An educational toy brand wants a small two-wheel infrared line-following car for school clubs and for children from about ten years at home. It sells the car under its own name and has it made under contract. The car arrives ready to run, with nothing to program. It has three behaviours, chosen by the user: follow a black line, follow a hand, and turn away from an obstacle. A pupil should be able to see the circuit, trace it from sensor to motor, and adjust each sensor to the room. Children will fit the cells themselves, sometimes the wrong way round, and this must do no harm.

The car runs indoors, on dry white paper or card, in ordinary room light. It must follow the brand's printed courses, whose line width and bends are given below. Cells are not supplied.

The maker is a contract manufacturer of small electronic goods. It has moulding, stamping, turning and assembly shops, and the usual suppliers of boards, motors, springs, fasteners, rubber, cable, printed film and die-cut parts.

| Target or limit | Value |
|---|---|
| Yearly volume | 20,000 cars |
| Overall size, at most | 135 x 100 x 60 mm (L x W x H) |
| Mass without cells, at most | 150 g |
| Supply | 4.5 V nominal, household cells |
| Running time on one set, at least | 1 h |
| Speed on the level, fresh cells, at least | 0.2 m/s |
| Course | 15 mm black line on white, bends down to 100 mm radius |
| Hand or obstacle noticed at | 50 mm |
| Thumb force on top while fitting cells | 30 N, no damage |

## Design

**What the course and the cells ask for**

Two driven wheels steer the car if one stops while the other runs. The car then pivots about the stopped wheel, so its middle turns on a radius of half the track. Any track that fits in 100 mm turns well inside the 100 mm bends. I don't need reverse for that, so each motor needs one switch and not a bridge.

The supply is 4.5 V, so three alkaline cells. I expect about 0.6 A running: 0.2 A for each motor and the rest for emitters, indicators and drivers. AAA cells give perhaps 0.5 Ah at that drain, or 50 minutes, which misses the hour. AA cells should give about 1.2 Ah, or 2 hours. They weigh some 70 g, more than half the car's own mass, so their place decides the balance.

**One board as frame and circuit**

A moulded chassis with a board on pillars would fit the size and mass limits. It would also need a large mould and would hide half the circuit the pupil is meant to trace. I make the board the frame: FR4, 120 x 70 x 1.6 mm, green mask, with the gear motors beneath it and the cells and controls on top.

The main load is a thumb at 30 N on the cell holder, 40.9 mm behind the axle and 28.9 mm ahead of the rear support. The bending moment is 30 x 40.9 x 28.9 / 69.8 = 508 N mm. On a 70 x 1.6 section (29.9 mm³) that gives 17 MPa, which is little for FR4, whose bending strength is some 350 MPa.

The tyres rise past the board's edge. A straight 70 mm board would leave 1.5 mm to the inner face of the rims, too little for motors placed by hand. I cut the waist to 60 mm, which leaves 6.5 mm. With the thumb where the waist ends, 30.7 mm behind the axle, the board sees 516 / 25.6 = 20 MPa.

**Motors, wheels and height**

A common 1:48 gear motor suits this volume. It is rated 200 rpm and 0.08 N m stalled at 6 V, so 150 rpm here, and about 0.055 N m after losses in the drivers. A fuse at each motor cuts that to 0.055 x 6 / 8 = 0.041 N m. The wheel it is usually sold with is 65 mm. That wheel alone stands higher than the 60 mm limit, and the floor sensors would sit 13 mm higher. I take 39 mm over the tyre.

That gives π x 0.039 x 150 / 60 = 0.31 m/s unloaded. If cells and switches lose half a volt and friction a little more, about 0.26 m/s remains, or 0.23 m/s behind the motor's fuse.

The car with cells weighs 1.9 N, and I estimate that each tyre carries 0.6 N. With a friction coefficient of 1, the tyre slips at 0.6 x 0.0195 = 0.012 N m, about three tenths of stall. So the car spins its wheels against a wall and does not stall. Inside the gearbox the output shaft is borne in both case halves, about 15 mm apart. The thumb can put 19 N on one wheel (see the tape below), 10.4 mm beyond the outer bearing. That bends the 5.4 mm shaft with 19 x 10.4 / 15.5 = 13 MPa, and acetal bears some 60.

I know of no stock wheel of this size for the shaft's flats, so I mould one in yellow ABS. The tyre is a stock O-ring, 32 x 3, stretched 3.8% into a groove. Two slides form the groove. One flange-head screw holds the wheel to the shaft.

The motors' own mounting holes run parallel to the axle, so screws would need a bracket on each side. I use foam tape instead, 30 x 16 x 0.5 mm, on the gearbox's flat edge. Nothing on the board locates the motors, so an assembly jig must hold the two shafts in line. The tape is the part I trust least. With the thumb on one end of the front cell, nearly all of 30 x 44.3 / 69.8 = 19 N comes up through one wheel, 19 mm outboard of the pad's centre, and the inner edge of the tape sees about 0.3 MPa of pull.

**The third foot**

The cell holder sits on the rear deck, centred 41 mm behind the axle, so the rear foot bears. A ball caster would need a spacer to reach the floor from 31.2 mm up. An M5 x 30 screw through the deck does it with stock parts: a nut clamps the board, and a cap nut run home on the tip slides on its dome. The screw's length and the cap nut's depth put the dome at floor level, with nothing to adjust.

**Seeing the line and the hand**

Four comparators, each with its own trimmer, replace a processor. That should let a pupil follow one signal from sensor to motor. The mask is green, because the tracks would show only faintly through a black one.

- **Line:** each floor sensor runs the motor on its own side while it sees white.
- **Hand:** each forward sensor runs the opposite motor while it sees a target.
- **Obstacle:** each forward sensor stops the opposite motor, but while the right one sees something, the right motor runs on. A diode brings it the right sensor's signal, and a resistor keeps that apart from the left one's.

A six-way slide switch selects them, two ways to a behaviour.

The floor sensors stand 20.6 mm apart, so a 15 mm line passes between their centres with 2.8 mm on each side. They sit 37.5 mm ahead of the axle. On the axle line a pivoting car would hardly move them sideways.

With their clips on the board, their lenses would end 22.8 mm above the floor, although the type is meant for work within 15 mm. They must come down at least 22.8 - 15 = 7.8 mm. A second small board lower down would do that, at the price of more parts and a connector. A spacer does it more simply: a black PA6 block, 8.6 mm high, sits on the leads between the clips and the board. The long-lead type has 15 mm of lead, and 14.4 mm is used. The lenses end 22.8 - 8.6 = 14.2 mm above the floor. Even from 22.8 mm I would expect a 2 V signal from white paper in a dim room. The nearer lenses should get more, which must be tested.

Each forward sensor is a 5 mm emitter above a 5 mm receiver. A black PA6 holder shields the rear 4.7 mm of each lamp from the other and survives soldering, as it melts at some 220 °C and the solder stays under the board. The fronts stand bare and the lead slots join the two seats at the back, so stray light between the lamps is to be tested. The lens tips stay 0.8 mm behind the board's edge.

**Supply, leads and wrong cells**

The latching power switch is good for 0.1 A, and the car can draw 2 x 0.5 + 0.2 = 1.2 A at the start. So the switch only works the gates of two MOSFETs placed source to source. One switches the car and the other blocks a reversed supply. A resetting fuse, which holds 0.75 A and trips at 1.5 A, covers short circuits. A smaller one at each motor is there for a wheel held by hand.

The MOSFET can't block a single reversed cell, so I order the cell holder with a rib beside each plus contact. The rib stands 1 mm off the end wall and the contact 0.6 mm, so a cell's flat end stops 0.4 mm short. A nub is at least 1 mm high and passes beside the rib.

Each motor has a red and a black lead, looped under the deck to a two-pin socket near a rear corner. The plugs pull out by hand.

**What is made, and in what order**

The board is etched, routed and reflowed. The wheel, the sensor holder and the floor sensors' spacer are needed at 40,000 a year each, which carries their moulds. The tape pads are die cut. Gear motors, cell holder, O-rings, switches and fasteners are catalogue parts, but the holder's mould needs three more grooves for the ribs.

1. Fit the tyres and screw the wheels to the loose gear motors, so that no driver pushes on fresh tape.
2. Slip the spacers onto the floor sensors' leads, and solder trimmers, switches, sensors and sockets to the board.
3. Lower the cell holder. Its two pins enter the board 2.6 mm before its tape lands, and are soldered from below.
4. Stick the motors on in the jig and plug them in.
5. Fit the skid screw, its nut and the cap nut.

Cells lift out from above. A tyre rolls off, and a wheel comes off with one screw. Changing a gear motor means peeling it away and using a new pad.

**Check against the brief**

- **Size:** met, against 135 x 100 x 60 mm. 120.3 mm over the skid screw's head, 87.4 mm over the wheel screws, 49.1 mm over the cell holder, or 49.6 mm with cells in.
- **Mass:** met at an estimated 120 g without cells, against 150 g: gear motors 57 g, board 23 g, cell holder 9 g, the rest about 30 g.
- **Supply:** met with three AA cells. With two or three of them reversed the supply is blocked. One reversed cell would leave 1.5 V the right way round, which is not blocked, and the other two could charge it until it burst. The ribs prevent this: a reversed cell stops 0.4 mm short of its plus contact and breaks the circuit. That gap is to be tested with cells of several makes.
- **Running time:** to be tested; I expect about 2 h, if the motor fuses hold.
- **Speed:** to be tested; by calculation about 0.23 m/s. It would be 0.26 m/s without the fuse of some 2 ohms at each motor, which takes 0.2 x 2 = 0.4 V. Such a fuse can have double the resistance once it has tripped, and then barely 0.2 m/s is left.
- **Bends:** the car can pivot on 38.5 mm. Holding the line at speed is to be tested.
- **15 mm line:** to be tested. The lenses end 14.2 mm above the floor, which is within the type's 15 mm but near its limit.
- **Hand or obstacle at 50 mm:** to be tested, also in ordinary room light: the emitters shine steadily, so no receiver can tell their light from the room's. If a wall met square on stopped both motors, the car would wait there, because it cannot reverse. So only the left motor stops when both sensors see the wall, and the car turns left about that wheel. The running wheel's front edge then swings to 81 mm ahead of the axle, and a wall 50 mm from the lenses is 39 + 50 = 89 mm ahead, so whether the car clears it without brakes is to be tested.
- **Thumb force:** met for the board at 20 MPa in bending. A press on one end of the front cell adds 3 x 19 x 38.5 / (60 x 1.6²) = 14 MPa of shear; even trebled at a drilled hole, both stay far below FR4's strength. The tape is to be tested at 0.3 MPa, also for slow creep under the standing car. A press on one end of the middle or rear cell tips the car, so it must be held while those cells go in; the brand has yet to be asked whether its instructions may say so.
- **Volume:** 20,000 a year suits every process chosen; cost is not worked out here.
- **Tracing the circuit:** not shown. The model has no tracks or surface-mounted parts yet, and the cell holder covers much of the deck, so the layout must keep each path visible around it.

One more danger remains. With the main fuse alone, a wheel held by hand would stall its motor at about 0.7 A. With the rest of the car that is some 1.1 A, which lies between that fuse's two limits, so nothing would surely protect the motor. It can get hot enough to burn fingers, so each motor has its own resetting fuse, at the cost of a little speed. Its 2 ohms beside the motor's 6 (6 V at 1 A stalled) cut the stall to 0.7 x 6 / 8 = 0.5 A, and it must trip well below that.

Such fuses trip at about twice the current they hold. One for 0.25 A would trip only at 0.5 A, so I take one that holds 0.2 A and trips at 0.4 A. Two weak spots come with it. It should hold somewhat more than the running 0.2 A and has no such margin, so it may stop a car that runs long in a warm room. And once it has tripped, its doubled resistance cuts the stall to 0.7 x 6 / 10 = 0.42 A, which barely trips it again; worn cells give less. Both are to be tested, over an hour on a course with bends and with a wheel held. The sums leave no margin either way, so before release a cut-off that measures the motor's current must replace this fuse, or a motor that runs on less must be found, with a smaller fuse to suit.

design.py (build123d, millimetres) builds the pieces and their assembly, and ends with product, the parts list, where each made piece names the folder of its shop programs. Its other words: bodies: what moves as one, the first standing still; joins: how the copies of a body hold; joints: a tree, each at 0 in the pose drawn; couples: gears, screws, belts and cables; rolls: how it runs on the floor; cables: drawn only; order: each copy with the way it comes from, and how far; show: about six seconds of the product at work; along: threaded on before the wire is fixed; carries: the load of its use; yearly: how many are made in a year; spec: the ratings, loads, sizes and flows of such a product; drives: what moves each axis. Part 1 of 2:

FILE: design.py
"""Two-wheel infrared car on a circuit-board chassis. x runs from the nose to the rear, the car's left side is -y."""

from functools import cache
from math import acos, asin, atan2, cos, degrees, hypot, pi, radians, sin, tan

from build123d import *


STAND = (Align.CENTER, Align.CENTER, Align.MIN)
HANG = (Align.CENTER, Align.CENTER, Align.MAX)
SIDES = (-1, 1)  # left, right
DRAFT = 0.6
LEAN = tan(radians(DRAFT))
PITCH = 2.54  # lead grid

# Chassis board
BOARD_L, BOARD_W, BOARD_T = 120, 70, 1.6
WAIST_W, DECK_X, DECK_R, ROUTER_R = 60, 76.4, 8, 0.6
NOSE_FLAT = 14
NOSE_BOW, NOSE_END = (2.2, 15), (5.8, 22)
HORN_BOW, HORN_X = (7, 30.3), 13.6
SKID_X, SKID_HOLE, SKID_PAD = 115.5, 5.2, 8

# Places of the surface-mounted parts; y is to each side
CHIP_X, BUFFER_Y = 28.1, -7.9
COLUMN_X, COLUMN_Y, COLUMN_PITCH = 11.6, 19.7, 2.45
SWITCH_X, SWITCH_Y, DRIVER_X, DRIVER_Y, BIAS_X = 38.3, 13.4, 39.4, 6.5, 43
INDICATOR, POWER_LAMP, POWER_RESISTOR = (7.3, 18.9), (114.3, -26.5), (113.8, -22.2)
FUSE, GUARD_FET, MAIN_FET, GATE_RESISTOR = (82, 30.5), (84.3, 27.3), (88.5, 30.5), (92.5, 30.5)  # on the underside, beside the plus pin
MOTOR_FUSE = (101.5, 31)  # on the underside, beside each motor socket

# Wheel and tyre
AXLE_X, TRACK, WHEEL_D, CORD = 45.7, 77, 39, 3
WHEEL_ANGLE = 35
RIM_D, RIM_BORE, RIM_W = 35.6, 30, 4
WEB_Z, WEB_T = -1.2, 1.4
WEB_ROOT, HUB_PLAY = 2.2, 0.05  # the web's thickness at the hub; play of the socket
HUB_D, HUB_IN, HUB_OUT = 7.6, 3.3, 3.3
STUD_D, STUD_BORE, STUD_TOP, STUD_RADII = 3.8, 1.8, 4.2, (5, 10)
TYRE_GRIP = 0.1  # the O-ring, 32 x 3, is stretched 3.8% onto the groove's root, which flattens it by this much

# Bought TT gear motor, its gearbox: origin on the output axis in the parting plane, x toward the motor, z toward the wheel
DRIVE_Y = 19.5
CASE_W, CASE_HALF, CASE_REAR, CASE_R, CASE_WALL = 22.4, 9.4, 26, 4.5, 1.3
CASE_FRONT = -CASE_W / 2
CRADLE_END, CRADLE_HALF, CRADLE_PLAY, BOSS_PLAY = 37, 8.8, 0.2, 0.05
HOOK_X, HOOK_W, HOOK_NOSE, HOOK_UNDER, HOOK_TOP = 31.5, 5, 1.2, 10, 11.2
BOLT_X, BOLT_SPAN, BOLT_D = 20.5, 17.5, 3.2  # the two M3 mounting holes of a TT gear motor
SCREW_X, SCREW_SPAN, SCREW_SEAT = 23.2, 11.4, 7.6
CASE_SCREW_D, CASE_SCREW_L, CASE_SCREW_HEAD, CASE_PILOT = 2, 12, 3.5, 1.65
PEG_BOSS, BOLT_BOSS, SCREW_BOSS, CORE_D, CORE_DEPTH = 3.8, 5.2, 4.6, 1.7, 7  # bosses and their blind holes
PEG_X, PEG_D, PEG_L = 8.2, 1.8, 2.5  # locating pegs in the front corners
LUG_L, LUG_W, LUG_T, LUG_HOLE = 5.2, 5.2, 2.5, 2.8
STUB_D, STUB_H = 4, 2  # round peg over the rear pin
PIN_D, PIN_L, PIN_FOOT = 2, 18, -8.5
PIN_GRIP, PIN_PLAY, END_PLAY = 0.03, 0.1, 0.1
AXLE_L, AXLE_FOOT = 20, PIN_FOOT + END_PLAY
KNURL_D, KNURL_L, KNURL_RIDGES = 2.2, 3, 12  # straight knurl on the gear pin, the axle and the motor shaft
SHAFT_D, SHAFT_FLATS, SHAFT_OUT, SHAFT_FLAT_L = 5.4, 3.7, 10, 7  # TT gear motor output shaft
SHAFT_END, JOURNAL_END = CASE_HALF + SHAFT_OUT, CASE_HALF + 0.8
WHEEL_SCREW_D, WHEEL_SCREW_L, WHEEL_PILOT, WHEEL_PILOT_L = 2.3, 8, 1.8, 6  # the TT shaft's pilot hole and its screw

# Its gears, 1:48 in four meshes, greased for life
MODULE, PRESSURE, BACKLASH = 0.5, radians(20), 0.05
PINION_Z, CROWN_Z, FIRST_Z, SMALL_Z, LARGE_Z = 9, 27, 36, 15, 30
PINION_SHIFT, PINION_TIP, PINION_L = 0.4, 2.85, 4.5
CENTRES = MODULE * (SMALL_Z + LARGE_Z) / 2
STAGES = (LARGE_Z / SMALL_Z, LARGE_Z / SMALL_Z, FIRST_Z / PINION_Z, CROWN_Z / PINION_Z)  # from the wheel to the motor
GEAR_FLOOR, GEAR_ROOF, GEAR_HUB = -4.5, 7.7, 4.2
CROWN_IN, CROWN_OUT, CROWN_DISC, CROWN_ROOT, CROWN_TIP, CROWN_TOP = 6.6, 7.5, 1, -3, -1.95, 1.2
FIRST_WHEEL, FIRST_TOP = (-1.4, 0.8), 5.4
SECOND_WHEEL = (3.5, 4.9)  # clear of the motor pinion and the output wheel with all end play taken up
OUTPUT_WHEEL = (FIRST_TOP + END_PLAY, 7.5)

# Its motor, size 130, and the strap
MOTOR_X = CASE_REAR + 0.1
MOTOR_D, MOTOR_FLATS, CAN_L, CAN_T, CAP_L = 20.1, 15.1, 20, 0.5, 5
MOTOR_BOSS, MOTOR_BOSS_H, MOTOR_TAIL, MOTOR_TAIL_H = 6.1, 1.6, 9.8, 2.2
MOTOR_SHAFT, MOTOR_SHAFT_L = 2, 9
ARMATURE_D, ARMATURE_L, ARMATURE_Z, COMMUTATOR_D = 13, 9, -5, 3.6
POLES, POLE_W, COIL_R, COIL_SECTION, COIL_END = 3, 1.8, 3.35, (3, 5), 2
TAG_SPAN, TAG_OUT, TAG_Z = 14.4, 9.4, -22.5
CAN_TAB, CAN_DIMPLE, CAN_DIMPLE_Z = (2.4, 2), (2, 1.6), -13
STRAP_T, STRAP_W, STRAP_TIP, STRAP_RING, STRAP_WINDOW = 1, 10, 28.6, 13.6, (4.2, 5.6)
BUCKLE_W = 12
STRAP_SEAT = MOTOR_X + CAN_L + CAP_L - 0.5  # it is stretched by this much over the end cap

# Tape
DRIVE_PAD, DRIVE_PAD_X = (30, 16, 0.5), 9.5
HOLDER_PAD = (27, 44, 1)

AXLE_Z = WHEEL_D / 2
UNDER = AXLE_Z + CASE_W / 2 + DRIVE_PAD[2]
TOP = UNDER + BOARD_T

# Bought cell holder with solder pins: three bays for IEC LR6 (AA) cells of 14.5 x 50.5
HOLDER_X, HOLDER_L, HOLDER_W, HOLDER_H, HOLDER_R = 86.6, 47.5, 57.4, 15.3, 4
CELL_PITCH, CELL_Z = 15.4, 8.5
FLOOR_T, END_T, SIDE_T, SIDE_H, NOTCH_Z, NOTCH_R = 1.2, 2, 0.9, 8.7, 7.6, 0.9
DIVIDER_T, DIVIDER_LOW, DIVIDER_HIGH, DIVIDER_DIP, COVE_R = 0.8, 6.6, 12.7, 17.8, 2
LIP_R, LIP_ANGLE, LIP_ROOT, LIP_CORNER = 7.35, 45, (7.3, 23.8), 1.5
LIP_TOP = ((8.5, 14.6), (23.3, 13.4))  # y and z of its corners
LIP_REACH = (1.9, 0.5)  # over the cell: most toward the middle, where the wall springs aside, least beside the stiff end wall
RECESS_D, RECESS_DEPTH = 8.6, 0.7
SLOT_W, SLOT_H, SLOT_REACH = 2, 6.4, 1.2
FIXING_D, FIXING_BORE, FIXING_DEPTH = 3.2, 4.6, 0.7
LEAD_X, LEAD_Y, LEAD_Z, LEAD_HOLE = 11.3, 26.1, 3.7, 1.6
HOLDER_PIN, TAG_W = 0.8, 1.6
MARK_H, MARK_LINE, MARK_D, MARK_Y, EJECTOR_Y = 0.15, 0.5, 4.6, 12.8, 20.3
BAY_Y = HOLDER_W / 2 - END_T + LEAN * (CELL_Z - FLOOR_T)  # end wall at the cells' axis
BAYS = (-CELL_PITCH, 0, CELL_PITCH)
SPRING_WIRE, SPRING_PITCH, SPRING_EYE = 0.5, 2.8, 1.45
SPRING_RADII = (4.6, 4.3, 4, 3.7, 3.4, 3.1, 2.8, 2.5)  # one for each half turn; the turns nest, and press on a cell with about 4 N
SEAT_Y = BAY_Y + SPRING_WIRE  # the contacts are sunk, so that each eyelet's rim is level with the wall
PIN_REACH = hypot(CELL_PITCH - LEAD_X, CELL_Z - LEAD_Z)  # from an end contact to its pin
EYELET_D, EYELET_BORE, EYELET_HEAD, EYELET_ROLL = 2.3, 1.7, 5.4, 3.8
EYELET_RAMP, EYELET_FLANK = 30, 1  # a cell's plus nub rides up this flank
RIB_X, RIB_W, RIB_H, RIB_TOP = 4, 1.2, 1, 11.5  # a rib beside each plus contact keeps a cell's flat end off it
PLUS_RIBS = ((0, 1, -1), (1, -1, 1), (2, 1, 1))  # bay, end wall, and the side of the eyelet that is clear of its tag or tail

# Forward sensors
EYE_X, EYE_Y = 10.3, 26.7
EYE_L, EYE_W, EYE_H, EYE_BEVEL = 10.9, 6.4, 13, (3.4, 4)
EYE_SLOT, EYE_SLOT_H = 1.1, 11.7
LED_D, LED_L, LED_SEAT, LED_POST = 5, 8.6, 4.7, 5  # T-1 3/4 lamps of the kind without a flange
LED_PLAY, LED_LEAD_IN = 0.16, 0.3
EMITTER_Z, RECEIVER_Z = 9.7, 3.6
RECEIVER_DROP = 6.9
EMITTER_DROP = RECEIVER_DROP + PITCH
LEAD_D, LEAD_OUT = 0.5, 1  # component leads, clipped this far beyond the board

# Floor sensors, TCRT5000L: emitter at the chamfered front end, anode and collector in the row at +y
FLOOR_X, FLOOR_Y, FLOOR_DROP = 8.2, 10.3, 11  # it hangs on its long leads, and a spacer between its two clips and the board sets the drop
FLOOR_BODY, FLOOR_SPAN, FLOOR_LENS, FLOOR_LENS_H = (10.2, 5.8, 4), 5.5, 3, 2
FLOOR_CHAMFER, FLOOR_BAFFLE, FLOOR_WELL = 1.6, (0.8, 3.4, 2.2), (4, 0.8)
FLOOR_CLIP, FLOOR_CLIP_SPAN = (1.4, 1.2, 2.4), 3.8
SPACER_L, SPACER_H, SPACER_WALL, SPACER_SLOT = 8.8, FLOOR_DROP - FLOOR_CLIP[2], 1.2, 0.9

# Trimmers, switches and motor sockets
TRIMMERS = ((18.4, -9.6), (18.4, 9.6), (26.9, -25.2), (26.9, 25.2))
TRIMMER_W, TRIMMER_H, ROTOR_D, TRIMMER_SWEEP = 6.9, 4.8, 3.1, 240
MODE_X, MODE_BODY, MODE_WAYS, MODE_TRAVEL, SLIDER_W = 52.3, (9.8, 16.8, 5.4), 6, 2, 1.5
SLIDER_X = 0.3  # middle of the sliders' travel
POWER_Y, POWER_W, POWER_BASE, POWER_H, BUTTON_W, BUTTON_TOP, BUTTON_TRAVEL = -9.9, 7, 3, 7, 3.2, 9.6, 1.5
SOCKET_X, SOCKET_Y, SOCKET_PITCH = 109.4, 31.4, 2.5  # JST XH, side entry
SOCKET_BODY, SOCKET_BACK, PLUG_BODY = (7.4, 7, 6.1), 2.2, (5.7, 7.5, 4.1)

# Skid
SKID_D, SKID_L, SKID_FLATS = 5, 30, 8
NUT_H, CAP_NUT_H, CAP_NUT_HEX = 4.7, 10, 4
CAP_NUT_DEPTH = CAP_NUT_H - (TOP - SKID_L)

# Leads of the through-hole parts, about each part's origin
TRIMMER_PINS = [(PITCH / 2, -PITCH), (-PITCH / 2, 0), (PITCH / 2, PITCH)]
WAYS = [(k - (MODE_WAYS - 1) / 2) * PITCH for k in range(MODE_WAYS)]
MODE_PINS = [(1.5 * PITCH, y) for y in WAYS] + [(-1.5 * PITCH, y) for y in reversed(WAYS)]
POWER_PINS = [(x, y) for y in (-2.5, 2.5) for x in (-PITCH, 0, PITCH)]
FLOOR_PINS = [(x * FLOOR_SPAN / 2, y * PITCH / 2) for x in SIDES for y in SIDES]
LED_PINS = [(0, y * PITCH / 2) for y in SIDES]  # cathode, anode
RECEIVER_PINS = LED_PINS[::-1]  # collector, emitter
SOCKET_PINS = [(x * SOCKET_PITCH / 2, 0) for x in SIDES]
SUPPLY_PINS = [(-LEAD_X, LEAD_Y), (LEAD_X, -LEAD_Y)]  # plus, minus

# Reference: place on the board, leads, drill
THROUGH_PARTS = {
    **{name: (at, TRIMMER_PINS, 0.8) for name, at in zip(("RV5", "RV8", "RV1", "RV2"), TRIMMERS)},
    "SW1": ((MODE_X, 0), MODE_PINS, 0.8),
    "SW2": ((SKID_X, POWER_Y), POWER_PINS, 0.9),
    **{name: ((FLOOR_X - FLOOR_SPAN / 2, s * FLOOR_Y), LED_PINS, 1.0) for name, s in zip(("D8", "D9"), SIDES)},
    **{name: ((FLOOR_X + FLOOR_SPAN / 2, s * FLOOR_Y), RECEIVER_PINS, 1.0) for name, s in zip(("Q7", "Q8"), SIDES)},
    **{name: ((EYE_X + EMITTER_DROP, s * EYE_Y), LED_PINS, 0.8) for name, s in zip(("D4", "D5"), SIDES)},
    **{name: ((EYE_X + RECEIVER_DROP, s * EYE_Y), RECEIVER_PINS, 0.8) for name, s in zip(("Q5", "Q6"), SIDES)},
    **{name: ((SOCKET_X, s * SOCKET_Y), SOCKET_PINS, 1.0) for name, s in zip(("J2", "J3"), SIDES)},
    "J1": ((HOLDER_X, 0), SUPPLY_PINS, 1.2),
}


def polar(radius, angle):
    return radius * cos(angle), radius * sin(angle)


# ---------------------------------------------------------------- chassis


def board_outline():
    with BuildSketch() as outline:
        with BuildLine():
            Line((0, 0), (0, NOSE_FLAT / 2))
            ThreePointArc((0, NOSE_FLAT / 2), NOSE_BOW, NOSE_END)
            ThreePointArc(NOSE_END, HORN_BOW, (HORN_X, BOARD_W / 2))
            Polyline((HORN_X, BOARD_W / 2), (HORN_X, WAIST_W / 2), (DECK_X, WAIST_W / 2), (DECK_X, BOARD_W / 2), (BOARD_L, BOARD_W / 2), (BOARD_L, 0), (0, 0))
        make_face()
        mirror(about=Plane.XZ)
        fillet(outline.vertices().group_by(Axis.X)[-1].filter_by(lambda v: abs(v.Y) > 1), DECK_R)
        fillet(outline.vertices().filter_by(lambda v: 1 < v.X < DECK_X + 1), ROUTER_R)
    return outline.sketch


def make_chassis_board():
    with BuildPart() as board:
        extrude(board_outline(), BOARD_T, dir=(0, 0, 1))
        with BuildSketch():
            with Locations((SKID_X, 0)):
                Circle(SKID_HOLE / 2)
            for (x, y), pins, drill in THROUGH_PARTS.values():
                with Locations([(x + u, y + v) for u, v in pins]):
                    Circle(drill / 2)
        extrude(amount=BOARD_T, mode=Mode.SUBTRACT)
    return board.part


def tape_pad(length, width, thickness):
    with BuildPart() as pad:
        with BuildSketch():
            RectangleRounded(length, width, 1)
        extrude(amount=thickness)
    return pad.part


def make_drive_pad():
    return tape_pad(*DRIVE_PAD)


def make_holder_pad():
    return tape_pad(*HOLDER_PAD)


# ---------------------------------------------------------------- wheel


def flatted(diameter, flats):
    with BuildSketch() as section:
        Circle(diameter / 2)
        Rectangle(diameter + 1, flats, mode=Mode.INTERSECT)
    return section.sketch


SOCKET_FLOOR = DRIVE_Y + SHAFT_END - TRACK / 2
STUDS = [polar(r, k * pi / 2) for r in STUD_RADII for k in range(4)]


def make_wheel():
    web_top = WEB_Z + WEB_T
    with BuildPart() as wheel:
        with BuildSketch(Plane.XZ) as section:
            Polygon((0, -HUB_IN), (HUB_D / 2 - 0.1, -HUB_IN), (HUB_D / 2, web_top - WEB_ROOT), (RIM_BORE / 2 - 0.3, WEB_Z), (RIM_BORE / 2, -RIM_W / 2), (RIM_D / 2, -RIM_W / 2),
                    (RIM_D / 2, RIM_W / 2), (RIM_BORE / 2, RIM_W / 2), (RIM_BORE / 2 - 0.3, web_top), (HUB_D / 2 - 0.2, web_top), (HUB_D / 2 - 0.3, HUB_OUT), (0, HUB_OUT), align=None)
            fillet(section.vertices().filter_by(lambda v: 0.1 - HUB_IN < v.Y < web_top + 0.01 and v.X < RIM_BORE / 2 - 0.1), 0.4)
            fillet(section.vertices().filter_by(lambda v: v.X > RIM_BORE / 2 - 0.01), 0.3)
            with Locations(((WHEEL_D - CORD) / 2 + TYRE_GRIP, 0)):
                Circle(CORD / 2, mode=Mode.SUBTRACT)  # groove for an O-ring 32 x 3
        revolve(axis=Axis.Z)
        with Locations([(x, y, web_top) for x, y in STUDS]):
            Cone(STUD_D / 2, STUD_D / 2 - 0.07, STUD_TOP - web_top, align=STAND)
            Cone(STUD_BORE / 2 - 0.05, STUD_BORE / 2, STUD_TOP - web_top, align=STAND, mode=Mode.SUBTRACT)
        fillet(wheel.edges().group_by(Axis.Z)[-1], 0.25)
        with BuildSketch(Plane.XY.offset(-HUB_IN)):  # socket for the TT shaft, 5.4 with flats of 3.7, whose draft adds 0.1 of play
            add(flatted(SHAFT_D + HUB_PLAY, SHAFT_FLATS + HUB_PLAY))
        extrude(amount=HUB_IN + SOCKET_FLOOR, taper=DRAFT, mode=Mode.SUBTRACT)
        chamfer(wheel.faces().sort_by(Axis.Z)[0].inner_wires()[0].edges(), 0.3)
        Cylinder(WHEEL_SCREW_D / 2 + 0.15, HUB_OUT, align=STAND, mode=Mode.SUBTRACT)
    return wheel.part


def make_tyre():  # as stretched on
    with BuildPart() as tyre:
        Torus((WHEEL_D - CORD) / 2, CORD / 2)
    return tyre.part


# ---------------------------------------------------------------- gearbox

PEGS = [(-PEG_X, s * PEG_X) for s in SIDES]
BOLTS = [(BOLT_X, s * BOLT_SPAN / 2) for s in SIDES]
BOLT_BOSSES = [(BOLT_X - 0.2, s * (BOLT_SPAN / 2 - 0.4)) for s in SIDES]  # thicker toward the gears
SCREWS = [(SCREW_X, s * SCREW_SPAN / 2) for s in SIDES]
PINS = [(0, 0), (CENTRES, 0)]  # axle, gear pin


def case_outline(inset=0):
    with BuildSketch() as outline:
        with Locations((CASE_FRONT + inset, 0)):
            Rectangle(CASE_REAR - CASE_FRONT - 2 * inset, CASE_W - 2 * inset, align=(Align.MIN, Align.CENTER))
        fillet(outline.vertices().group_by(Axis.X)[0], CASE_R - inset)
    return outline.sketch


def cradle_bar(diameter, flats, start, end):
    """Half a flatted round along x, with draft on its two ends."""
    with BuildPart() as bar:
        with BuildSketch(Plane.YZ.offset(start)):
            add(flatted(diameter, flats))
        extrude(amount=end - start)
        with BuildSketch():
            with Locations((start, 0)):
                Rectangle(end - start, 2 * diameter, align=(Align.MIN, Align.CENTER))
        extrude(amount=flats, taper=DRAFT, mode=Mode.INTERSECT)
    return bar.part


@cache
def case_shell():
    """What both halves share; the parting face lies on z = 0."""
    depth = CASE_HALF - CASE_WALL
    with BuildPart() as shell:
        extrude(case_outline(), CASE_HALF, taper=DRAFT)
        fillet(shell.faces().sort_by(Axis.Z)[-1].edges().sort_by(Axis.X)[:-1], 0.5)
        add(cradle_bar(CASE_W - 0.1, 2 * CRADLE_HALF, CASE_REAR - 0.5, CRADLE_END))
        extrude(case_outline(CASE_WALL), depth, taper=DRAFT, mode=Mode.SUBTRACT)
        fillet(shell.edges().filter_by_position(Axis.Z, depth - 0.01, depth + 0.01), 0.4)
        for places, boss in ((PEGS, PEG_BOSS), (BOLT_BOSSES, BOLT_BOSS), (SCREWS, SCREW_BOSS)):  # joined to the walls
            with Locations(places):
                Cone(boss / 2 - LEAN * depth, boss / 2, depth, align=STAND)
        with BuildSketch():  # the corners behind the rear bosses are filled
            with Locations([(SCREW_X, s * (BOLT_SPAN / 2 - 0.8)) for s in SIDES]):
                Rectangle(4.2, 5)
        extrude(amount=depth, taper=-DRAFT)
        add(cradle_bar(MOTOR_D + CRADLE_PLAY, MOTOR_FLATS + CRADLE_PLAY, CASE_REAR, CRADLE_END + 1), mode=Mode.SUBTRACT)
        with Locations((CASE_REAR - CASE_WALL / 2, 0)):  # seat that centres the motor's boss
            Cylinder((MOTOR_BOSS + BOSS_PLAY) / 2, 2 * CASE_WALL, rotation=(0, 90, 0), mode=Mode.SUBTRACT)
        with Locations(BOLTS):
            Cone(BOLT_D / 2, BOLT_D / 2 - LEAN * CASE_HALF, CASE_HALF, align=STAND, mode=Mode.SUBTRACT)
        with Locations([(SCREW_X + 0.6, s * BOLT_SPAN / 2) for s in SIDES]):  # the filled corners are cored out
            Cone(CORE_D / 2, CORE_D / 2 - LEAN * CORE_DEPTH, CORE_DEPTH, align=STAND, mode=Mode.SUBTRACT)
        with BuildSketch(Plane.XZ):  # hook for the strap, with its ramp
            Polygon((HOOK_X, CRADLE_HALF), (HOOK_X + 3, CRADLE_HALF), (HOOK_X + 1.2, HOOK_TOP), (HOOK_X - HOOK_NOSE, HOOK_TOP), (HOOK_X - HOOK_NOSE, HOOK_UNDER), (HOOK_X, HOOK_UNDER), align=None)
        extrude(amount=HOOK_W / 2, both=True)
        with Locations((HOOK_X - HOOK_NOSE / 2, 0)):  # window through which the hook's underside is moulded
            Box(HOOK_NOSE, HOOK_W, HOOK_UNDER, align=STAND, mode=Mode.SUBTRACT)
    return shell.part


def make_inner_case():
    boss_top = -GEAR_FLOOR  # the tooth force keeps the crown gear on its boss, at full depth of mesh
    with BuildPart() as case:
        add(case_shell())
        with BuildSketch():  # front lug
            with Locations((CASE_FRONT - LUG_L / 2 + 0.5, 0)):
                RectangleRounded(LUG_L + 1, LUG_W, 0.6)
            with Locations((CASE_FRONT - LUG_L / 2, 0)):
                Circle(LUG_HOLE / 2, mode=Mode.SUBTRACT)
        extrude(amount=LUG_T)
        with Locations(PEGS):
            Cone(PEG_D / 2 - 0.1, PEG_D / 2, PEG_L, align=HANG)
        for (x, y), fit in zip(PINS, (PIN_PLAY, -PIN_GRIP)):  # bearing of the axle and seat of the gear pin
            with Locations((x, y, boss_top)):
                Cone(GEAR_HUB / 2, GEAR_HUB / 2 + 0.1, CASE_HALF - CASE_WALL - boss_top, align=STAND)
                Cylinder((PIN_D + fit) / 2, -PIN_FOOT - boss_top, align=STAND, mode=Mode.SUBTRACT)
                Cone(PIN_D / 2 + 0.3, PIN_D / 2 - 0.1, 0.4, align=STAND, mode=Mode.SUBTRACT)
        with Locations(SCREWS):  # pilot holes
            Cone(CASE_PILOT / 2, CASE_PILOT / 2 - LEAN * CORE_DEPTH, CORE_DEPTH, align=STAND, mode=Mode.SUBTRACT)
    return case.part


def make_outer_case():
    roof = GEAR_ROOF + END_PLAY
    with BuildPart() as case:
        add(case_shell())
        with Locations((0, 0, roof)):  # plain bearing of the output shaft
            Cylinder(SHAFT_D / 2 + CASE_WALL, 1, align=STAND)
            Cylinder((SHAFT_D + PIN_PLAY) / 2, CASE_HALF, align=STAND, mode=Mode.SUBTRACT)
            Cone(SHAFT_D / 2 + 0.3, SHAFT_D / 2, 0.3, align=STAND, mode=Mode.SUBTRACT)
        with Locations((CENTRES, 0, roof)):  # the rear pin ends inside the round peg
            Cylinder(STUB_D / 2, CASE_HALF + STUB_H - roof, align=STAND)
            Cylinder((PIN_D + 0.1) / 2, PIN_FOOT + PIN_L + 0.4 - roof, align=STAND, mode=Mode.SUBTRACT)
            Cone(PIN_D / 2 + 0.3, PIN_D / 2, 0.3, align=STAND, mode=Mode.SUBTRACT)
        fillet(case.edges().group_by(Axis.Z)[-1], 0.5)
        with Locations(PEGS):  # sockets, cored down to the wall
            Cone(PEG_D / 2 + 0.05, PEG_D / 2 - 0.03, CORE_DEPTH, align=STAND, mode=Mode.SUBTRACT)
        with Locations(SCREWS):
            Cone(CASE_SCREW_D / 2 + 0.2, CASE_SCREW_D / 2 + 0.1, SCREW_SEAT, align=STAND, mode=Mode.SUBTRACT)
        with Locations([(x, y, SCREW_SEAT) for x, y in SCREWS]):
            Cylinder(CASE_SCREW_HEAD / 2 + 0.1, CASE_HALF, align=STAND, mode=Mode.SUBTRACT)
    return case.part


def half_tooth(teeth, shift, radius):
    """Half the angle that an involute tooth takes up at a radius."""
    slope = acos(min(1, MODULE * teeth / 2 * cos(PRESSURE) / radius))
    return (pi / 2 + 2 * shift * tan(PRESSURE) - BACKLASH / MODULE) / teeth + tan(PRESSURE) - PRESSURE - tan(slope) + slope


def gear_outline(teeth, shift=0, tip=None):
    pitch = MODULE * teeth / 2
    root, tip = pitch - (1.25 - shift) * MODULE, tip or pitch + (1 + shift) * MODULE
    start = max(root - 0.05, pitch * cos(PRESSURE))
    with BuildSketch() as tooth:
        with BuildLine():
            flanks = [[polar(r, s * half_tooth(teeth, shift, r)) for r in (start, start + 0.4 * (tip - start), tip)] for s in SIDES]
            for flank in flanks:
                ThreePointArc(*flank)
            Line(flanks[0][2], flanks[1][2])
            Polyline(flanks[0][0], *[polar(root - 0.2, s * half_tooth(teeth, shift, start)) for s in SIDES], flanks[1][0])
        make_face()
    with BuildSketch() as outline:
        Circle(root)
        with PolarLocations(0, teeth):
            add(tooth.sketch)
    return outline.sketch


def pinion_outline():
    return gear_outline(PINION_Z, PINION_SHIFT, PINION_TIP)


def make_motor_pinion():
    with BuildPart() as pinion:
        extrude(pinion_outline(), PINION_L)
        Cylinder((MOTOR_SHAFT - PIN_GRIP) / 2, PINION_L, align=STAND, mode=Mode.SUBTRACT)
        Cone(MOTOR_SHAFT / 2 + 0.2, MOTOR_SHAFT / 2 - 0.1, 0.3, align=STAND, mode=Mode.SUBTRACT)
    return pinion.part


def crown_section(radius):
    """A crown tooth at a radius: the rack that fits the motor pinion where the two roll on each other."""
    rolling = radius * PINION_Z / CROWN_Z
    slope = tan(acos(MODULE * PINION_Z / 2 * cos(PRESSURE) / rolling))
    half = pi * radius / CROWN_Z - rolling * half_tooth(PINION_Z, PINION_SHIFT, rolling) - BACKLASH
    root, tip = (half + (-z - rolling) * slope for z in (CROWN_ROOT, CROWN_TIP))
    with BuildSketch(Plane.YZ.offset(radius)) as section:
        Polygon((-root, CROWN_ROOT), (root, CROWN_ROOT), (tip, CROWN_TIP), (-tip, CROWN_TIP), align=None)
    return section.sketch


def make_crown_gear():
    with BuildPart() as tooth:
        loft([crown_section(CROWN_IN), crown_section(CROWN_OUT)], ruled=True)
    with BuildPart() as gear:
        with Locations((0, 0, GEAR_FLOOR)):
            Cylinder(CROWN_OUT + 0.1, CROWN_ROOT - GEAR_FLOOR, align=STAND)
        with Locations((0, 0, GEAR_FLOOR + CROWN_DISC)):
            Cylinder(CROWN_IN - 0.1, CROWN_DISC, align=STAND, mode=Mode.SUBTRACT)
        with PolarLocations(0, CROWN_Z):
            add(tooth.part)
        with BuildSketch(Plane.XY.offset(GEAR_FLOOR + CROWN_DISC)):
            add(pinion_outline())
        extrude(amount=CROWN_TOP - GEAR_FLOOR - CROWN_DISC)
        Cylinder((PIN_D + PIN_PLAY) / 2, 2 * CASE_HALF, mode=Mode.SUBTRACT)
    return gear.part


def compound_gear(outline, foot, wheel, top):
    """A spacing hub, a wheel and a pinion in one, free on a pin."""
    with BuildPart() as gear:
        with Locations((0, 0, foot)):
            Cone(GEAR_HUB / 2 - 0.1, GEAR_HUB / 2, wheel[0] - foot, align=STAND)
        with BuildSketch(Plane.XY.offset(wheel[0])):
            add(outline)
        extrude(amount=wheel[1] - wheel[0])
        with BuildSketch(Plane.XY.offset(wheel[1])):
            add(gear_outline(SMALL_Z))
        extrude(amount=top - wheel[1])
        Cylinder((PIN_D + PIN_PLAY) / 2, 2 * CASE_HALF, mode=Mode.SUBTRACT)
    return gear.part


def make_first_gear():
    return compound_gear(gear_outline(FIRST_Z, -PINION_SHIFT), GEAR_FLOOR, FIRST_WHEEL, FIRST_TOP)


def make_second_gear():
    return compound_gear(gear_outline(LARGE_Z), CROWN_TOP + END_PLAY, SECOND_WHEEL, GEAR_ROOF)


def make_output_gear():
    low, high = OUTPUT_WHEEL
    with BuildPart() as gear:
        with BuildSketch(Plane.XY.offset(low)):
            add(gear_outline(LARGE_Z))
        extrude(amount=high - low)
        with Locations((0, 0, high)):
            Cylinder(SHAFT_D / 2 + 1, GEAR_ROOF - high, align=STAND)  # thrust collar
            Cylinder(SHAFT_D / 2, JOURNAL_END - high, align=STAND)
        with Locations((0, 0, JOURNAL_END)):
            Cone(SHAFT_D / 2, SHAFT_D / 2 - LEAN * (SHAFT_END - JOURNAL_END), SHAFT_END - JOURNAL_END, align=STAND)
        with BuildSketch(Plane.XY.offset(SHAFT_END - SHAFT_FLAT_L)):  # flats
            with Locations([(0, s * (SHAFT_FLATS + SHAFT_D) / 2) for s in SIDES]):
                Rectangle(SHAFT_D, SHAFT_D)
        extrude(amount=SHAFT_FLAT_L, taper=-DRAFT, mode=Mode.SUBTRACT)
        chamfer(gear.edges().group_by(Axis.Z)[-1], 0.3)
        with Locations((0, 0, low)):  # the axle's knurled end is pressed home here
            Cylinder((PIN_D - PIN_GRIP) / 2, AXLE_FOOT + AXLE_L - low, align=STAND, mode=Mode.SUBTRACT)
        with Locations((0, 0, SHAFT_END)):
            Cylinder(WHEEL_PILOT / 2, WHEEL_PILOT_L, align=HANG, mode=Mode.SUBTRACT)
    return gear.part


def knurl():
    with BuildPart() as ridges:
        with BuildSketch():
            with PolarLocations(KNURL_D / 2 - 0.15, KNURL_RIDGES):
                RegularPolygon(0.15, 4)
        extrude(amount=KNURL_L)
    return ridges.part


def knurled_pin(length, knurl_z):
    with BuildPart() as pin:
        Cylinder(PIN_D / 2, length, align=STAND)
        chamfer(pin.edges().filter_by(GeomType.CIRCLE), 0.2)
        with Locations((0, 0, knurl_z)):
            add(knurl())
    return pin.part


def make_gear_pin():
    return knurled_pin(PIN_L, 0.3)


def make_output_axle():
    return knurled_pin(AXLE_L, AXLE_L - KNURL_L - 0.3)


def strap_profile(grow):
    """The room inside the strap, or with grow its outside: it follows the motor's flats and climbs onto the cradle."""
    flat, raised = MOTOR_FLATS / 2 + 0.05 + grow, CRADLE_HALF + 0.05 + grow
    step = CRADLE_END + 0.1 + grow
    half = [(STRAP_TIP, raised), (step, raised), (step + 0.5, flat), (STRAP_SEAT + grow, flat)]
    with BuildSketch(Plane.XZ) as profile:
        Polygon(*[(x, -z) for x, z in half], *reversed(half), align=None)
        fillet(profile.vertices().group_by(Axis.X)[-1], 1 + grow)
    return profile.sketch


def make_motor_strap():
    with BuildPart() as strap:
        extrude(strap_profile(STRAP_T), STRAP_W, both=True)
        extrude(strap_profile(0), STRAP_W, both=True, mode=Mode.SUBTRACT)
        with BuildSketch() as plan:  # the band, and a wider buckle at each end
            with Locations((STRAP_TIP, 0)):
                Rectangle(CAN_L + 2 * CAP_L, STRAP_W, align=(Align.MIN, Align.CENTER))
                Rectangle(CRADLE_END - STRAP_TIP, BUCKLE_W, align=(Align.MIN, Align.CENTER))
            fillet(plan.vertices().group_by(Axis.X)[0], 1)
        extrude(amount=2 * CRADLE_HALF, both=True, mode=Mode.INTERSECT)
        with BuildSketch(Plane.YZ.offset(STRAP_SEAT)):  # ring round the motor's rear bearing
            Circle(STRAP_RING / 2)
            Rectangle(STRAP_RING + 1, STRAP_RING - 1, mode=Mode.INTERSECT)
        extrude(amount=STRAP_T)
        with Locations((STRAP_SEAT, 0)):
            Cylinder(MOTOR_TAIL / 2 + 0.1, 4 * STRAP_T, rotation=(0, 90, 0), mode=Mode.SUBTRACT)
        with Locations((HOOK_X + STRAP_WINDOW[0] / 2, 0)):
            Box(*STRAP_WINDOW, 3 * CRADLE_HALF, mode=Mode.SUBTRACT)
    return strap.part


# ---------------------------------------------------------------- motor: front face on z = 0, shaft along +z


def make_motor_can():
    with BuildPart() as can:
        extrude(flatted(MOTOR_D, MOTOR_FLATS), -CAN_L)
        fillet(can.edges().group_by(Axis.Z)[-1], 0.9)
        Cylinder(MOTOR_BOSS / 2, MOTOR_BOSS_H, align=STAND)
        with BuildSketch(Plane.XY.offset(-CAN_T)):
            add(flatted(MOTOR_D - 2 * CAN_T, MOTOR_FLATS - 2 * CAN_T))
        extrude(amount=-CAN_L, mode=Mode.SUBTRACT)
        Cylinder(MOTOR_SHAFT / 2 + 0.02, 2 * MOTOR_BOSS_H, mode=Mode.SUBTRACT)  # front bush
        with Locations([(0, s * MOTOR_FLATS / 2, CAN_DIMPLE_Z) for s in SIDES]):  # dimples that place the magnets
            Box(CAN_DIMPLE[0], CAN_T, CAN_DIMPLE[1], mode=Mode.SUBTRACT)
        with Locations([(s * (MOTOR_D / 2 - CAN_T), 0, -CAN_L) for s in SIDES]):  # tabs, bent into the cap's grooves
            Box(CAN_T, *CAN_TAB, align=HANG)
    return can.part


def make_motor_magnet():
    with BuildPart() as magnet:
        with BuildSketch(Plane.XY.offset(ARMATURE_Z + 1.5)):
            Circle(MOTOR_D / 2 - CAN_T)
            Circle(ARMATURE_D / 2 + 0.4, mode=Mode.SUBTRACT)
            with Locations((3, 0)):
                Rectangle(MOTOR_D, MOTOR_FLATS - 3, align=(Align.MIN, Align.CENTER), mode=Mode.INTERSECT)
        extrude(amount=-ARMATURE_L - 3)
    return magnet.part


def make_motor_brush():  # a leaf on the commutator, and its solder tag
    with BuildPart() as brush:
        with BuildSketch(Plane.XY.offset(TAG_Z)):
            with Locations((COMMUTATOR_D / 2, 1)):
                Rectangle(0.2, 6, align=(Align.MIN, Align.MAX))
            with Locations((COMMUTATOR_D / 2, -5)):
                Rectangle((TAG_SPAN - COMMUTATOR_D) / 2, 0.2, align=(Align.MIN, Align.MIN))
            with Locations((TAG_SPAN / 2, -TAG_OUT)):
                Rectangle(0.3, TAG_OUT - 4.8, align=(Align.CENTER, Align.MIN))
        extrude(amount=1, both=True)
        with Locations((TAG_SPAN / 2, 1 - TAG_OUT, TAG_Z)):
            Cylinder(0.5, 1, rotation=(0, 90, 0), mode=Mode.SUBTRACT)
    return brush.part


BRUSHES = [Location(), Location((0, 0, 2 * TAG_Z), (0, 180, 0))]


def make_motor_cap():
    with BuildPart() as cap:
        with BuildSketch(Plane.XY.offset(-CAN_L)):
            add(flatted(MOTOR_D, MOTOR_FLATS))
        extrude(amount=-CAP_L)
        fillet(cap.edges().group_by(Axis.Z)[0], 1.2)
        with Locations((0, 0, -CAN_L - CAP_L)):
            Cylinder(MOTOR_TAIL / 2, MOTOR_TAIL_H, align=HANG)
        with BuildSketch(Plane.XY.offset(-CAN_L)):
            add(flatted(MOTOR_D - 3, MOTOR_FLATS - 3))
        extrude(amount=1.2 - CAP_L, mode=Mode.SUBTRACT)
        Cylinder(MOTOR_SHAFT / 2 + 0.02, CAN_L + CAP_L + MOTOR_TAIL_H, align=HANG, mode=Mode.SUBTRACT)  # rear bush
        with Locations([(s * MOTOR_D / 2, 0, -CAN_L) for s in SIDES]):  # grooves for the can's tabs
            Box(3 * CAN_T, CAN_TAB[0] + 0.4, CAP_L, align=HANG, mode=Mode.SUBTRACT)
        with Locations(BRUSHES):
            add(make_motor_brush(), mode=Mode.SUBTRACT)
    return cap.part


def make_motor_rotor():  # shaft, three-pole armature and commutator
    with BuildPart() as rotor:
        with Locations((0, 0, MOTOR_SHAFT_L)):
            Cylinder(MOTOR_SHAFT / 2, MOTOR_SHAFT_L + CAN_L + CAP_L + MOTOR_TAIL_H, align=HANG)
        chamfer(rotor.edges().filter_by(GeomType.CIRCLE), 0.2)
        with Locations((0, 0, MOTOR_SHAFT_L - KNURL_L - 1)):
            add(knurl())
        with BuildSketch(Plane.XY.offset(ARMATURE_Z)):
            Circle(ARMATURE_D / 2)
            Circle(ARMATURE_D / 2 - 1, mode=Mode.SUBTRACT)
            with PolarLocations(ARMATURE_D / 2, POLES, 180 / POLES):
                Rectangle(3, 1.6, mode=Mode.SUBTRACT)
            with PolarLocations(ARMATURE_D / 4 - 0.2, POLES):
                Rectangle(ARMATURE_D / 2 - 0.4, POLE_W)
        extrude(amount=-ARMATURE_L)
        with Locations((0, 0, -CAN_T - END_PLAY)):  # thrust sleeve and commutator
            Cylinder(COMMUTATOR_D / 2, CAN_L + CAP_L - 1.2 - CAN_T - 2 * END_PLAY, align=HANG)
    return rotor.part


def make_motor_winding():  # the coil round one pole
    with BuildPart() as coil:
        with BuildSketch(Plane.YZ.offset(COIL_R)):
            with Locations((0, ARMATURE_Z - ARMATURE_L / 2)):
                RectangleRounded(COIL_SECTION[1], ARMATURE_L + 2 * COIL_END, COIL_END)
                Rectangle(POLE_W, ARMATURE_L, mode=Mode.SUBTRACT)
        extrude(amount=COIL_SECTION[0] / 2, both=True)
    return coil.part


# ---------------------------------------------------------------- cell holder


def contact(bay, side, angle=0):
    """On its seat in an end wall, at the axis of a bay, z pointing into the bay."""
    return Location((BAYS[bay], side * SEAT_Y, CELL_Z), (90 * side, 0, 0)) * Rot(0, 0, angle)


TAIL_ANGLE = degrees(atan2(LEAD_Z - CELL_Z, CELL_PITCH - LEAD_X))
TAIL_SKEW = asin((SPRING_EYE - (SPRING_WIRE + HOLDER_PIN) / 2) / PIN_REACH)  # the end spring's tail lies against the minus pin
LINK_SPRING, END_SPRING = (CELL_PITCH, 225), (PIN_REACH + 0.5, 0)  # tail, and its wrap round the next cell's eyelet
LINK_SEATS, END_SEAT, TAG_SEAT = [contact(0, -1), contact(1, 1)], contact(2, -1, 180 + TAIL_ANGLE - degrees(TAIL_SKEW)), contact(0, 1, TAIL_ANGLE)
EYELET_SEATS = [contact(bay, side) for bay, side in ((1, -1), (2, -1), (0, 1), (1, 1), (2, 1))]


def lip_section(inner, outer):
    """A band round the outer cell, from the top of the side wall over the cell's shoulder."""
    reach = 2 * outer
    with BuildSketch(Plane.XZ) as section:
        with Locations((CELL_PITCH, SIDE_H)):
            Circle(outer)
            Circle(inner, mode=Mode.SUBTRACT)
            Polygon((0, 0), (reach, 0), polar(reach, radians(LIP_ANGLE)), align=None, mode=Mode.INTERSECT)
    return section.sketch


def lip_plan():
    """What the two lips of the rear wall may cover, seen from above."""
    wall = CELL_PITCH + LIP_R
    with BuildPart() as plan:
        with BuildSketch(Plane.XY.offset(HOLDER_H)):
            Polygon((wall - LIP_REACH[0], LIP_ROOT[0]), (HOLDER_L, LIP_ROOT[0]), (HOLDER_L, LIP_ROOT[1]), (wall - LIP_REACH[1], LIP_ROOT[1]), align=None)
            mirror(about=Plane.XZ)
        extrude(amount=HOLDER_H, dir=(0, 0, -1))
    return plan.part


def polarity_marks():
    with BuildSketch() as marks:
        for x, plus in zip(BAYS, (1, -1, 1)):
            with Locations((x, MARK_Y), (x, -MARK_Y)):
                Circle(MARK_D / 2)
                Circle(MARK_D / 2 - MARK_LINE, mode=Mode.SUBTRACT)
                Rectangle(MARK_D - 0.6, MARK_LINE)
            with Locations((x, plus * MARK_Y)):
                Rectangle(MARK_LINE, MARK_D - 0.6)
        for y, across, along in ((1, 5.6, 16), (-7.7, 2.6, 2.4)):  # outline of a cell
            with Locations((0, y)):
                Rectangle(across, along)
                Rectangle(across - 2 * MARK_LINE, along - 2 * MARK_LINE, mode=Mode.SUBTRACT)
    return marks.sketch


def end_wall_cuts():
    """Recesses, eyelet holes, the slot for a spring's tail and a lead hole, in the right end wall."""
    with BuildPart() as cuts:
        with BuildSketch(Plane.XZ.offset(-HOLDER_W / 2)):
            with Locations([(x, CELL_Z) for x in BAYS]):
                Circle(RECESS_D / 2)
        extrude(amount=RECESS_DEPTH)
        with BuildSketch(Plane.XZ.offset(-HOLDER_W / 2)):
            with Locations([(x, CELL_Z) for x in BAYS]):
                Circle(EYELET_D / 2 + 0.05)
            with Locations((-LEAD_X, LEAD_Z)):
                Circle(LEAD_HOLE / 2)
        extrude(amount=END_T + 0.1)
        with BuildSketch(Plane.XZ.offset(-HOLDER_W / 2)):
            with Locations((CELL_PITCH / 2, CELL_Z - 0.8)):
                Rectangle(SLOT_W, SLOT_H)
        extrude(amount=END_T + SLOT_REACH, taper=DRAFT)
    return cuts.part

def make_cell_holder():
    outside, inside = HOLDER_L / 2, HOLDER_W / 2 - END_T
    wall_top = outside - LEAN * SIDE_H
    with BuildPart() as divider:
        with BuildSketch(Plane.XZ) as section:
            Trapezoid(DIVIDER_T + 2 * LEAN * CELL_Z, DIVIDER_HIGH, 90 - DRAFT, align=(Align.CENTER, Align.MIN))
            Rectangle(4 * COVE_R, FLOOR_T, align=(Align.CENTER, Align.MIN))
            fillet(section.vertices().filter_by(lambda v: abs(v.X) < DIVIDER_T and 0 < v.Y < DIVIDER_LOW), COVE_R)  # coves at its foot
        extrude(amount=inside + END_T / 8, both=True)
        with BuildSketch(Plane.YZ):
            Polygon((-DIVIDER_DIP, DIVIDER_LOW), (DIVIDER_DIP, DIVIDER_LOW), (inside - 0.3, DIVIDER_HIGH), (0.3 - inside, DIVIDER_HIGH), align=None)
        extrude(amount=DIVIDER_T, both=True, mode=Mode.SUBTRACT)
    with BuildPart() as lip:
        extrude(lip_section(LIP_R, wall_top - CELL_PITCH), inside, both=True)
        with BuildSketch(Plane.YZ) as side:
            Polygon((LIP_ROOT[0], SIDE_H), (LIP_ROOT[1], SIDE_H), *reversed(LIP_TOP), align=None)
            fillet(side.vertices().sort_by(Axis.Y)[-2:], LIP_CORNER)
            mirror(about=Plane.YZ)
        extrude(amount=outside, mode=Mode.INTERSECT)
        add(lip_plan(), mode=Mode.INTERSECT)
    with BuildPart() as holder:
        with BuildSketch(Plane.XZ) as end_wall:
            Trapezoid(HOLDER_L, HOLDER_H, 90 - DRAFT, align=(Align.CENTER, Align.MIN))
            fillet(end_wall.vertices().group_by(Axis.Y)[-1], HOLDER_R)
        extrude(amount=HOLDER_W / 2, both=True)
        with BuildSketch(Plane.YZ):
            rise = LEAN * (HOLDER_H - FLOOR_T)
            Polygon((-inside, FLOOR_T), (inside, FLOOR_T), (inside + rise, HOLDER_H), (-inside - rise, HOLDER_H), align=None)
        extrude(amount=HOLDER_L, both=True, mode=Mode.SUBTRACT)
        with BuildSketch(Plane.XZ):  # side walls
            Polygon((wall_top - SIDE_T - LEAN * SIDE_H, 0), (outside, 0), (wall_top, SIDE_H), (wall_top - SIDE_T, SIDE_H), align=None)
            mirror(about=Plane.YZ)
        extrude(amount=inside + END_T / 2, both=True)
        with BuildSketch(Plane.YZ):  # notches beside the lips
            with Locations((0, NOTCH_Z)):
                RectangleRounded(2 * LIP_ROOT[0], HOLDER_H, NOTCH_R, align=(Align.CENTER, Align.MIN))
            with Locations([(s * (LIP_ROOT[1] + inside) / 2, NOTCH_Z) for s in SIDES]):
                RectangleRounded(inside - LIP_ROOT[1], HOLDER_H, NOTCH_R, align=(Align.CENTER, Align.MIN))
        extrude(amount=HOLDER_L, both=True, mode=Mode.SUBTRACT)
        with GridLocations(CELL_PITCH, 0, 2, 1):
            add(divider.part)
        with PolarLocations(0, 2):
            add(lip.part)
            add(end_wall_cuts(), mode=Mode.SUBTRACT)
        sunk = SPRING_WIRE + 0.1
        with Locations(EYELET_SEATS):  # seats of the eyelets, the springs, their tails and the tag
            Cylinder(EYELET_HEAD / 2 + 0.05, sunk, align=STAND, mode=Mode.SUBTRACT)
        for seats, (tail, _) in ((LINK_SEATS, LINK_SPRING), ([END_SEAT], END_SPRING)):
            with Locations(seats):
                Cylinder(SPRING_RADII[0] + SPRING_WIRE, sunk, align=STAND, mode=Mode.SUBTRACT)
                with Locations((0, SPRING_EYE)):
                    Box(tail + 0.1, 2 * SPRING_WIRE, sunk, align=(Align.MIN, Align.CENTER, Align.MIN), mode=Mode.SUBTRACT)
        with Locations(TAG_SEAT):
            Box(PIN_REACH + TAG_W, TAG_W + 0.2, sunk, align=(Align.MIN, Align.CENTER, Align.MIN), mode=Mode.SUBTRACT)
        with BuildSketch(Plane.XY.offset(FLOOR_T)):
            add(polarity_marks())
        extrude(amount=MARK_H)
        for bay, side, beside in PLUS_RIBS:  # from the floor up, with a sloping top
            with BuildSketch(Plane.YZ.offset(BAYS[bay] + beside * RIB_X)):
                root, face, foot = BAY_Y + 0.3, BAY_Y - RIB_H, FLOOR_T - 0.3
                Polygon((side * root, foot), (side * face, foot), (side * face, RIB_TOP), (side * root, RIB_TOP + RIB_H + 0.3), align=None)
            extrude(amount=RIB_W / 2, both=True)
        with Locations([(0, s * EJECTOR_Y, FLOOR_T) for s in SIDES]):  # pads for the ejector pins
            Cylinder(MARK_D / 2, MARK_H, align=HANG, mode=Mode.SUBTRACT)
        with Locations([(s * CELL_PITCH, 0, FLOOR_T) for s in SIDES]):
            CounterBoreHole(FIXING_D / 2, FIXING_BORE / 2, FIXING_DEPTH, FLOOR_T)
        with Locations(SUPPLY_PINS):  # the floor grips the two pins
            Cylinder(HOLDER_PIN / 2, FLOOR_T, align=STAND, mode=Mode.SUBTRACT)
    return holder.part


def spring_moves(tail, eye):
    """A contact spring from its tail to its tip: (length) of a straight, or (angle, radius, pitch) of a bend."""
    flat = [(angle, SPRING_EYE, 0) for angle in (eye - 180, 180) if eye] + [(tail,), (180, (SPRING_EYE + SPRING_RADII[0]) / 2, 0)]
    return flat + [(180, r, SPRING_PITCH) for r in SPRING_RADII[:-1]] + [(270, SPRING_RADII[-1], 1.3 * SPRING_WIRE)]


def spring_start(tail, eye):
    """Where the wire begins, and its heading in radians; it lies on its seat, z = 0."""
    x, y = polar(SPRING_EYE, radians(90 - eye))
    return Vector(tail + x, y, SPRING_WIRE / 2), radians(180 - eye)


def contact_spring(tail, eye):
    at, heading = spring_start(tail, eye)
    way = Vector(*polar(1, heading))
    with BuildPart() as spring:
        with BuildSketch(Plane(at, z_dir=way)):
            Circle(SPRING_WIRE / 2)
        with BuildLine() as path:
            for move in spring_moves(tail, eye):
                if len(move) == 1:
                    at = Line(at, at + way * move[0]) @ 1
                    continue
                angle, radius, pitch = move
                centre = at + Vector(*polar(radius, heading + pi / 2))
                for turned in range(45, angle + 1, 45):
                    arc = TangentArc(at, centre + Vector(*polar(radius, heading + radians(turned - 90)), pitch * turned / 360), tangent=way)
                    at, way = arc @ 1, arc % 1
                heading += radians(angle)
        sweep(path=path.wire())
    return spring.part


def make_link_spring():
    return contact_spring(*LINK_SPRING)


def make_end_spring():
    return contact_spring(*END_SPRING)


def make_eyelet():  # as clinched; its seat is z = 0
    back = SEAT_Y + RECESS_DEPTH - HOLDER_W / 2
    bore, tube = EYELET_BORE / 2, EYELET_D / 2
    with BuildPart() as eyelet:
        with BuildSketch(Plane.XZ):
            with BuildLine():
                flange = Polyline((EYELET_HEAD / 2, SPRING_WIRE), (tube, SPRING_WIRE), (tube, back), (EYELET_ROLL / 2, back))
                ThreePointArc(flange @ 1, ((EYELET_ROLL / 2 + bore) / 2, back - 0.55), (bore, back - 0.1))
                inside = Line((bore, back - 0.1), (bore, SPRING_WIRE + 0.3))
                flank = PolarLine(flange @ 0, EYELET_FLANK, 180 - EYELET_RAMP)
                TangentArc(flank @ 1, inside @ 1, tangent=flank % 1)
            make_face()
        revolve(axis=Axis.Z)
    return eyelet.part


def make_solder_tag():  # from the plus eyelet to its pin
    with BuildPart() as tag:
        with BuildSketch():
            Circle(EYELET_HEAD / 2 - 0.2)
            SlotCenterPoint((PIN_REACH / 2, 0), (PIN_REACH, 0), TAG_W)
            Circle(EYELET_D / 2 + 0.05, mode=Mode.SUBTRACT)
            with Locations((PIN_REACH, 0)):
                Circle(HOLDER_PIN / 2, mode=Mode.SUBTRACT)
        extrude(amount=SPRING_WIRE)
    return tag.part


def make_holder_pin():  # from the end wall's hole down through floor and board, clear of the tape
    hook = HOLDER_W / 2 - LEAD_Y - 0.3
    with BuildPart() as pin:
        with BuildLine():
            FilletPolyline((0, hook, LEAD_Z), (0, 0, LEAD_Z), (0, 0, -HOLDER_PAD[2] - BOARD_T - LEAD_OUT), radius=0.6)
        with BuildSketch(Plane((0, hook, LEAD_Z), z_dir=(0, -1, 0))):
            Circle(HOLDER_PIN / 2)
        sweep()
        chamfer(pin.edges().group_by(Axis.Z)[0], 0.3)
    return pin.part


# ---------------------------------------------------------------- sensors


def make_sensor_holder():  # front face on x = 0, standing on z = 0
    with BuildPart() as holder:
        with BuildSketch(Plane.YZ):
            Rectangle(EYE_W, EYE_H, align=(Align.CENTER, Align.MIN))
        extrude(amount=EYE_L, taper=DRAFT)
        chamfer(holder.edges().filter_by(Axis.Y).group_by(Axis.X)[-1].sort_by(Axis.Z)[-1], *EYE_BEVEL, reference=holder.faces().sort_by(Axis.Z)[-1])
        with BuildSketch(Plane.YZ):  # seats for two T-1 3/4 lamps without a flange
            with Locations((0, EMITTER_Z), (0, RECEIVER_Z)):
                Circle((LED_D + LED_PLAY) / 2)
        extrude(amount=LED_SEAT, taper=DRAFT, mode=Mode.SUBTRACT)
        chamfer(holder.faces().sort_by(Axis.X)[0].edges().filter_by(GeomType.CIRCLE), LED_LEAD_IN)
        with BuildSketch(Plane.YZ.offset(LED_SEAT)):  # slots for their leads
            with Locations([(y, -1) for _, y in LED_PINS]):
                Rectangle(EYE_SLOT, EYE_SLOT_H + 1, align=(Align.CENTER, Align.MIN))
        extrude(amount=EYE_L, taper=-DRAFT, mode=Mode.SUBTRACT)
    return holder.part


def make_lamp():  # axis along x, its base on the holder's seat
    with BuildPart() as lamp:
        with BuildSketch():
            with BuildLine():
                shoulder = LED_SEAT - LED_L + LED_D / 2
                Polyline((shoulder, LED_D / 2), (LED_SEAT, LED_D / 2), (LED_SEAT, 0), (LED_SEAT - LED_L, 0))
                RadiusArc((LED_SEAT - LED_L, 0), (shoulder, LED_D / 2), LED_D / 2)
            make_face()
        revolve(axis=Axis.X)
        with Locations([(LED_SEAT - LED_POST / 2, y) for _, y in LED_PINS]):
            Box(LED_POST, LEAD_D, LEAD_D, mode=Mode.SUBTRACT)
    return lamp.part


def lamp_lead(drop, height):
    """One lead, from its post inside the lamp to the board; it is bent down once the lamp is in the holder."""
    with BuildPart() as lead:
        with BuildLine():
            FilletPolyline((LED_SEAT - LED_POST, 0, 0), (drop, 0, 0), (drop, 0, -height - BOARD_T - LEAD_OUT), radius=1)
        with BuildSketch(Plane.YZ.offset(LED_SEAT - LED_POST)):
            Rectangle(LEAD_D, LEAD_D)
        sweep()
    return lead.part


def make_emitter_lead():
    return lamp_lead(EMITTER_DROP, EMITTER_Z)


def make_receiver_lead():
    return lamp_lead(RECEIVER_DROP, RECEIVER_Z)


def make_floor_sensor():  # hangs from z = 0
    length, width, height = FLOOR_BODY
    with BuildPart() as sensor:
        with BuildSketch() as outline:
            Rectangle(length, width)
            chamfer(outline.vertices().group_by(Axis.X)[0], FLOOR_CHAMFER)
        extrude(amount=-height)
        with Locations((0, 0, -height)):  # wall that keeps the emitter's light off the receiver
            Box(*FLOOR_BAFFLE, align=HANG)
        with GridLocations(FLOOR_SPAN, 0, 2, 1):  # wells round the leads
            Cylinder(FLOOR_WELL[0] / 2, FLOOR_WELL[1], align=HANG, mode=Mode.SUBTRACT)
        with GridLocations(0, FLOOR_CLIP_SPAN, 1, 2):
            Box(*FLOOR_CLIP, align=STAND)
    return sensor.part


def make_floor_spacer():  # stands on the sensor's clips, z = 0, and reaches up to the board
    with BuildPart() as spacer:
        with BuildSketch():
            Rectangle(SPACER_L, FLOOR_BODY[1])
        extrude(amount=SPACER_H, taper=-DRAFT)
        with BuildSketch():  # a slot for each pair of leads
            with GridLocations(FLOOR_SPAN, 0, 2, 1):
                Rectangle(SPACER_SLOT, PITCH + SPACER_SLOT)
        extrude(amount=SPACER_H + 1, taper=-DRAFT, mode=Mode.SUBTRACT)
        with BuildSketch(Plane.XY.offset(SPACER_WALL)):  # the middle is cored out from the board's side
            Rectangle(FLOOR_SPAN - SPACER_SLOT - 2 * SPACER_WALL, PITCH + SPACER_SLOT)
        extrude(amount=SPACER_H, taper=-DRAFT, mode=Mode.SUBTRACT)
    return spacer.part


def make_floor_lens():
    with BuildPart() as lens:
        Cylinder(FLOOR_LENS / 2, FLOOR_LENS_H, align=HANG)
        fillet(lens.edges().group_by(Axis.Z)[0], FLOOR_LENS / 2 - 0.1)
    return lens.part


def make_floor_lead():
    with BuildPart() as lead:
        Box(LEAD_D, LEAD_D, FLOOR_WELL[1] + FLOOR_DROP + BOARD_T + LEAD_OUT, align=STAND)
    return lead.part
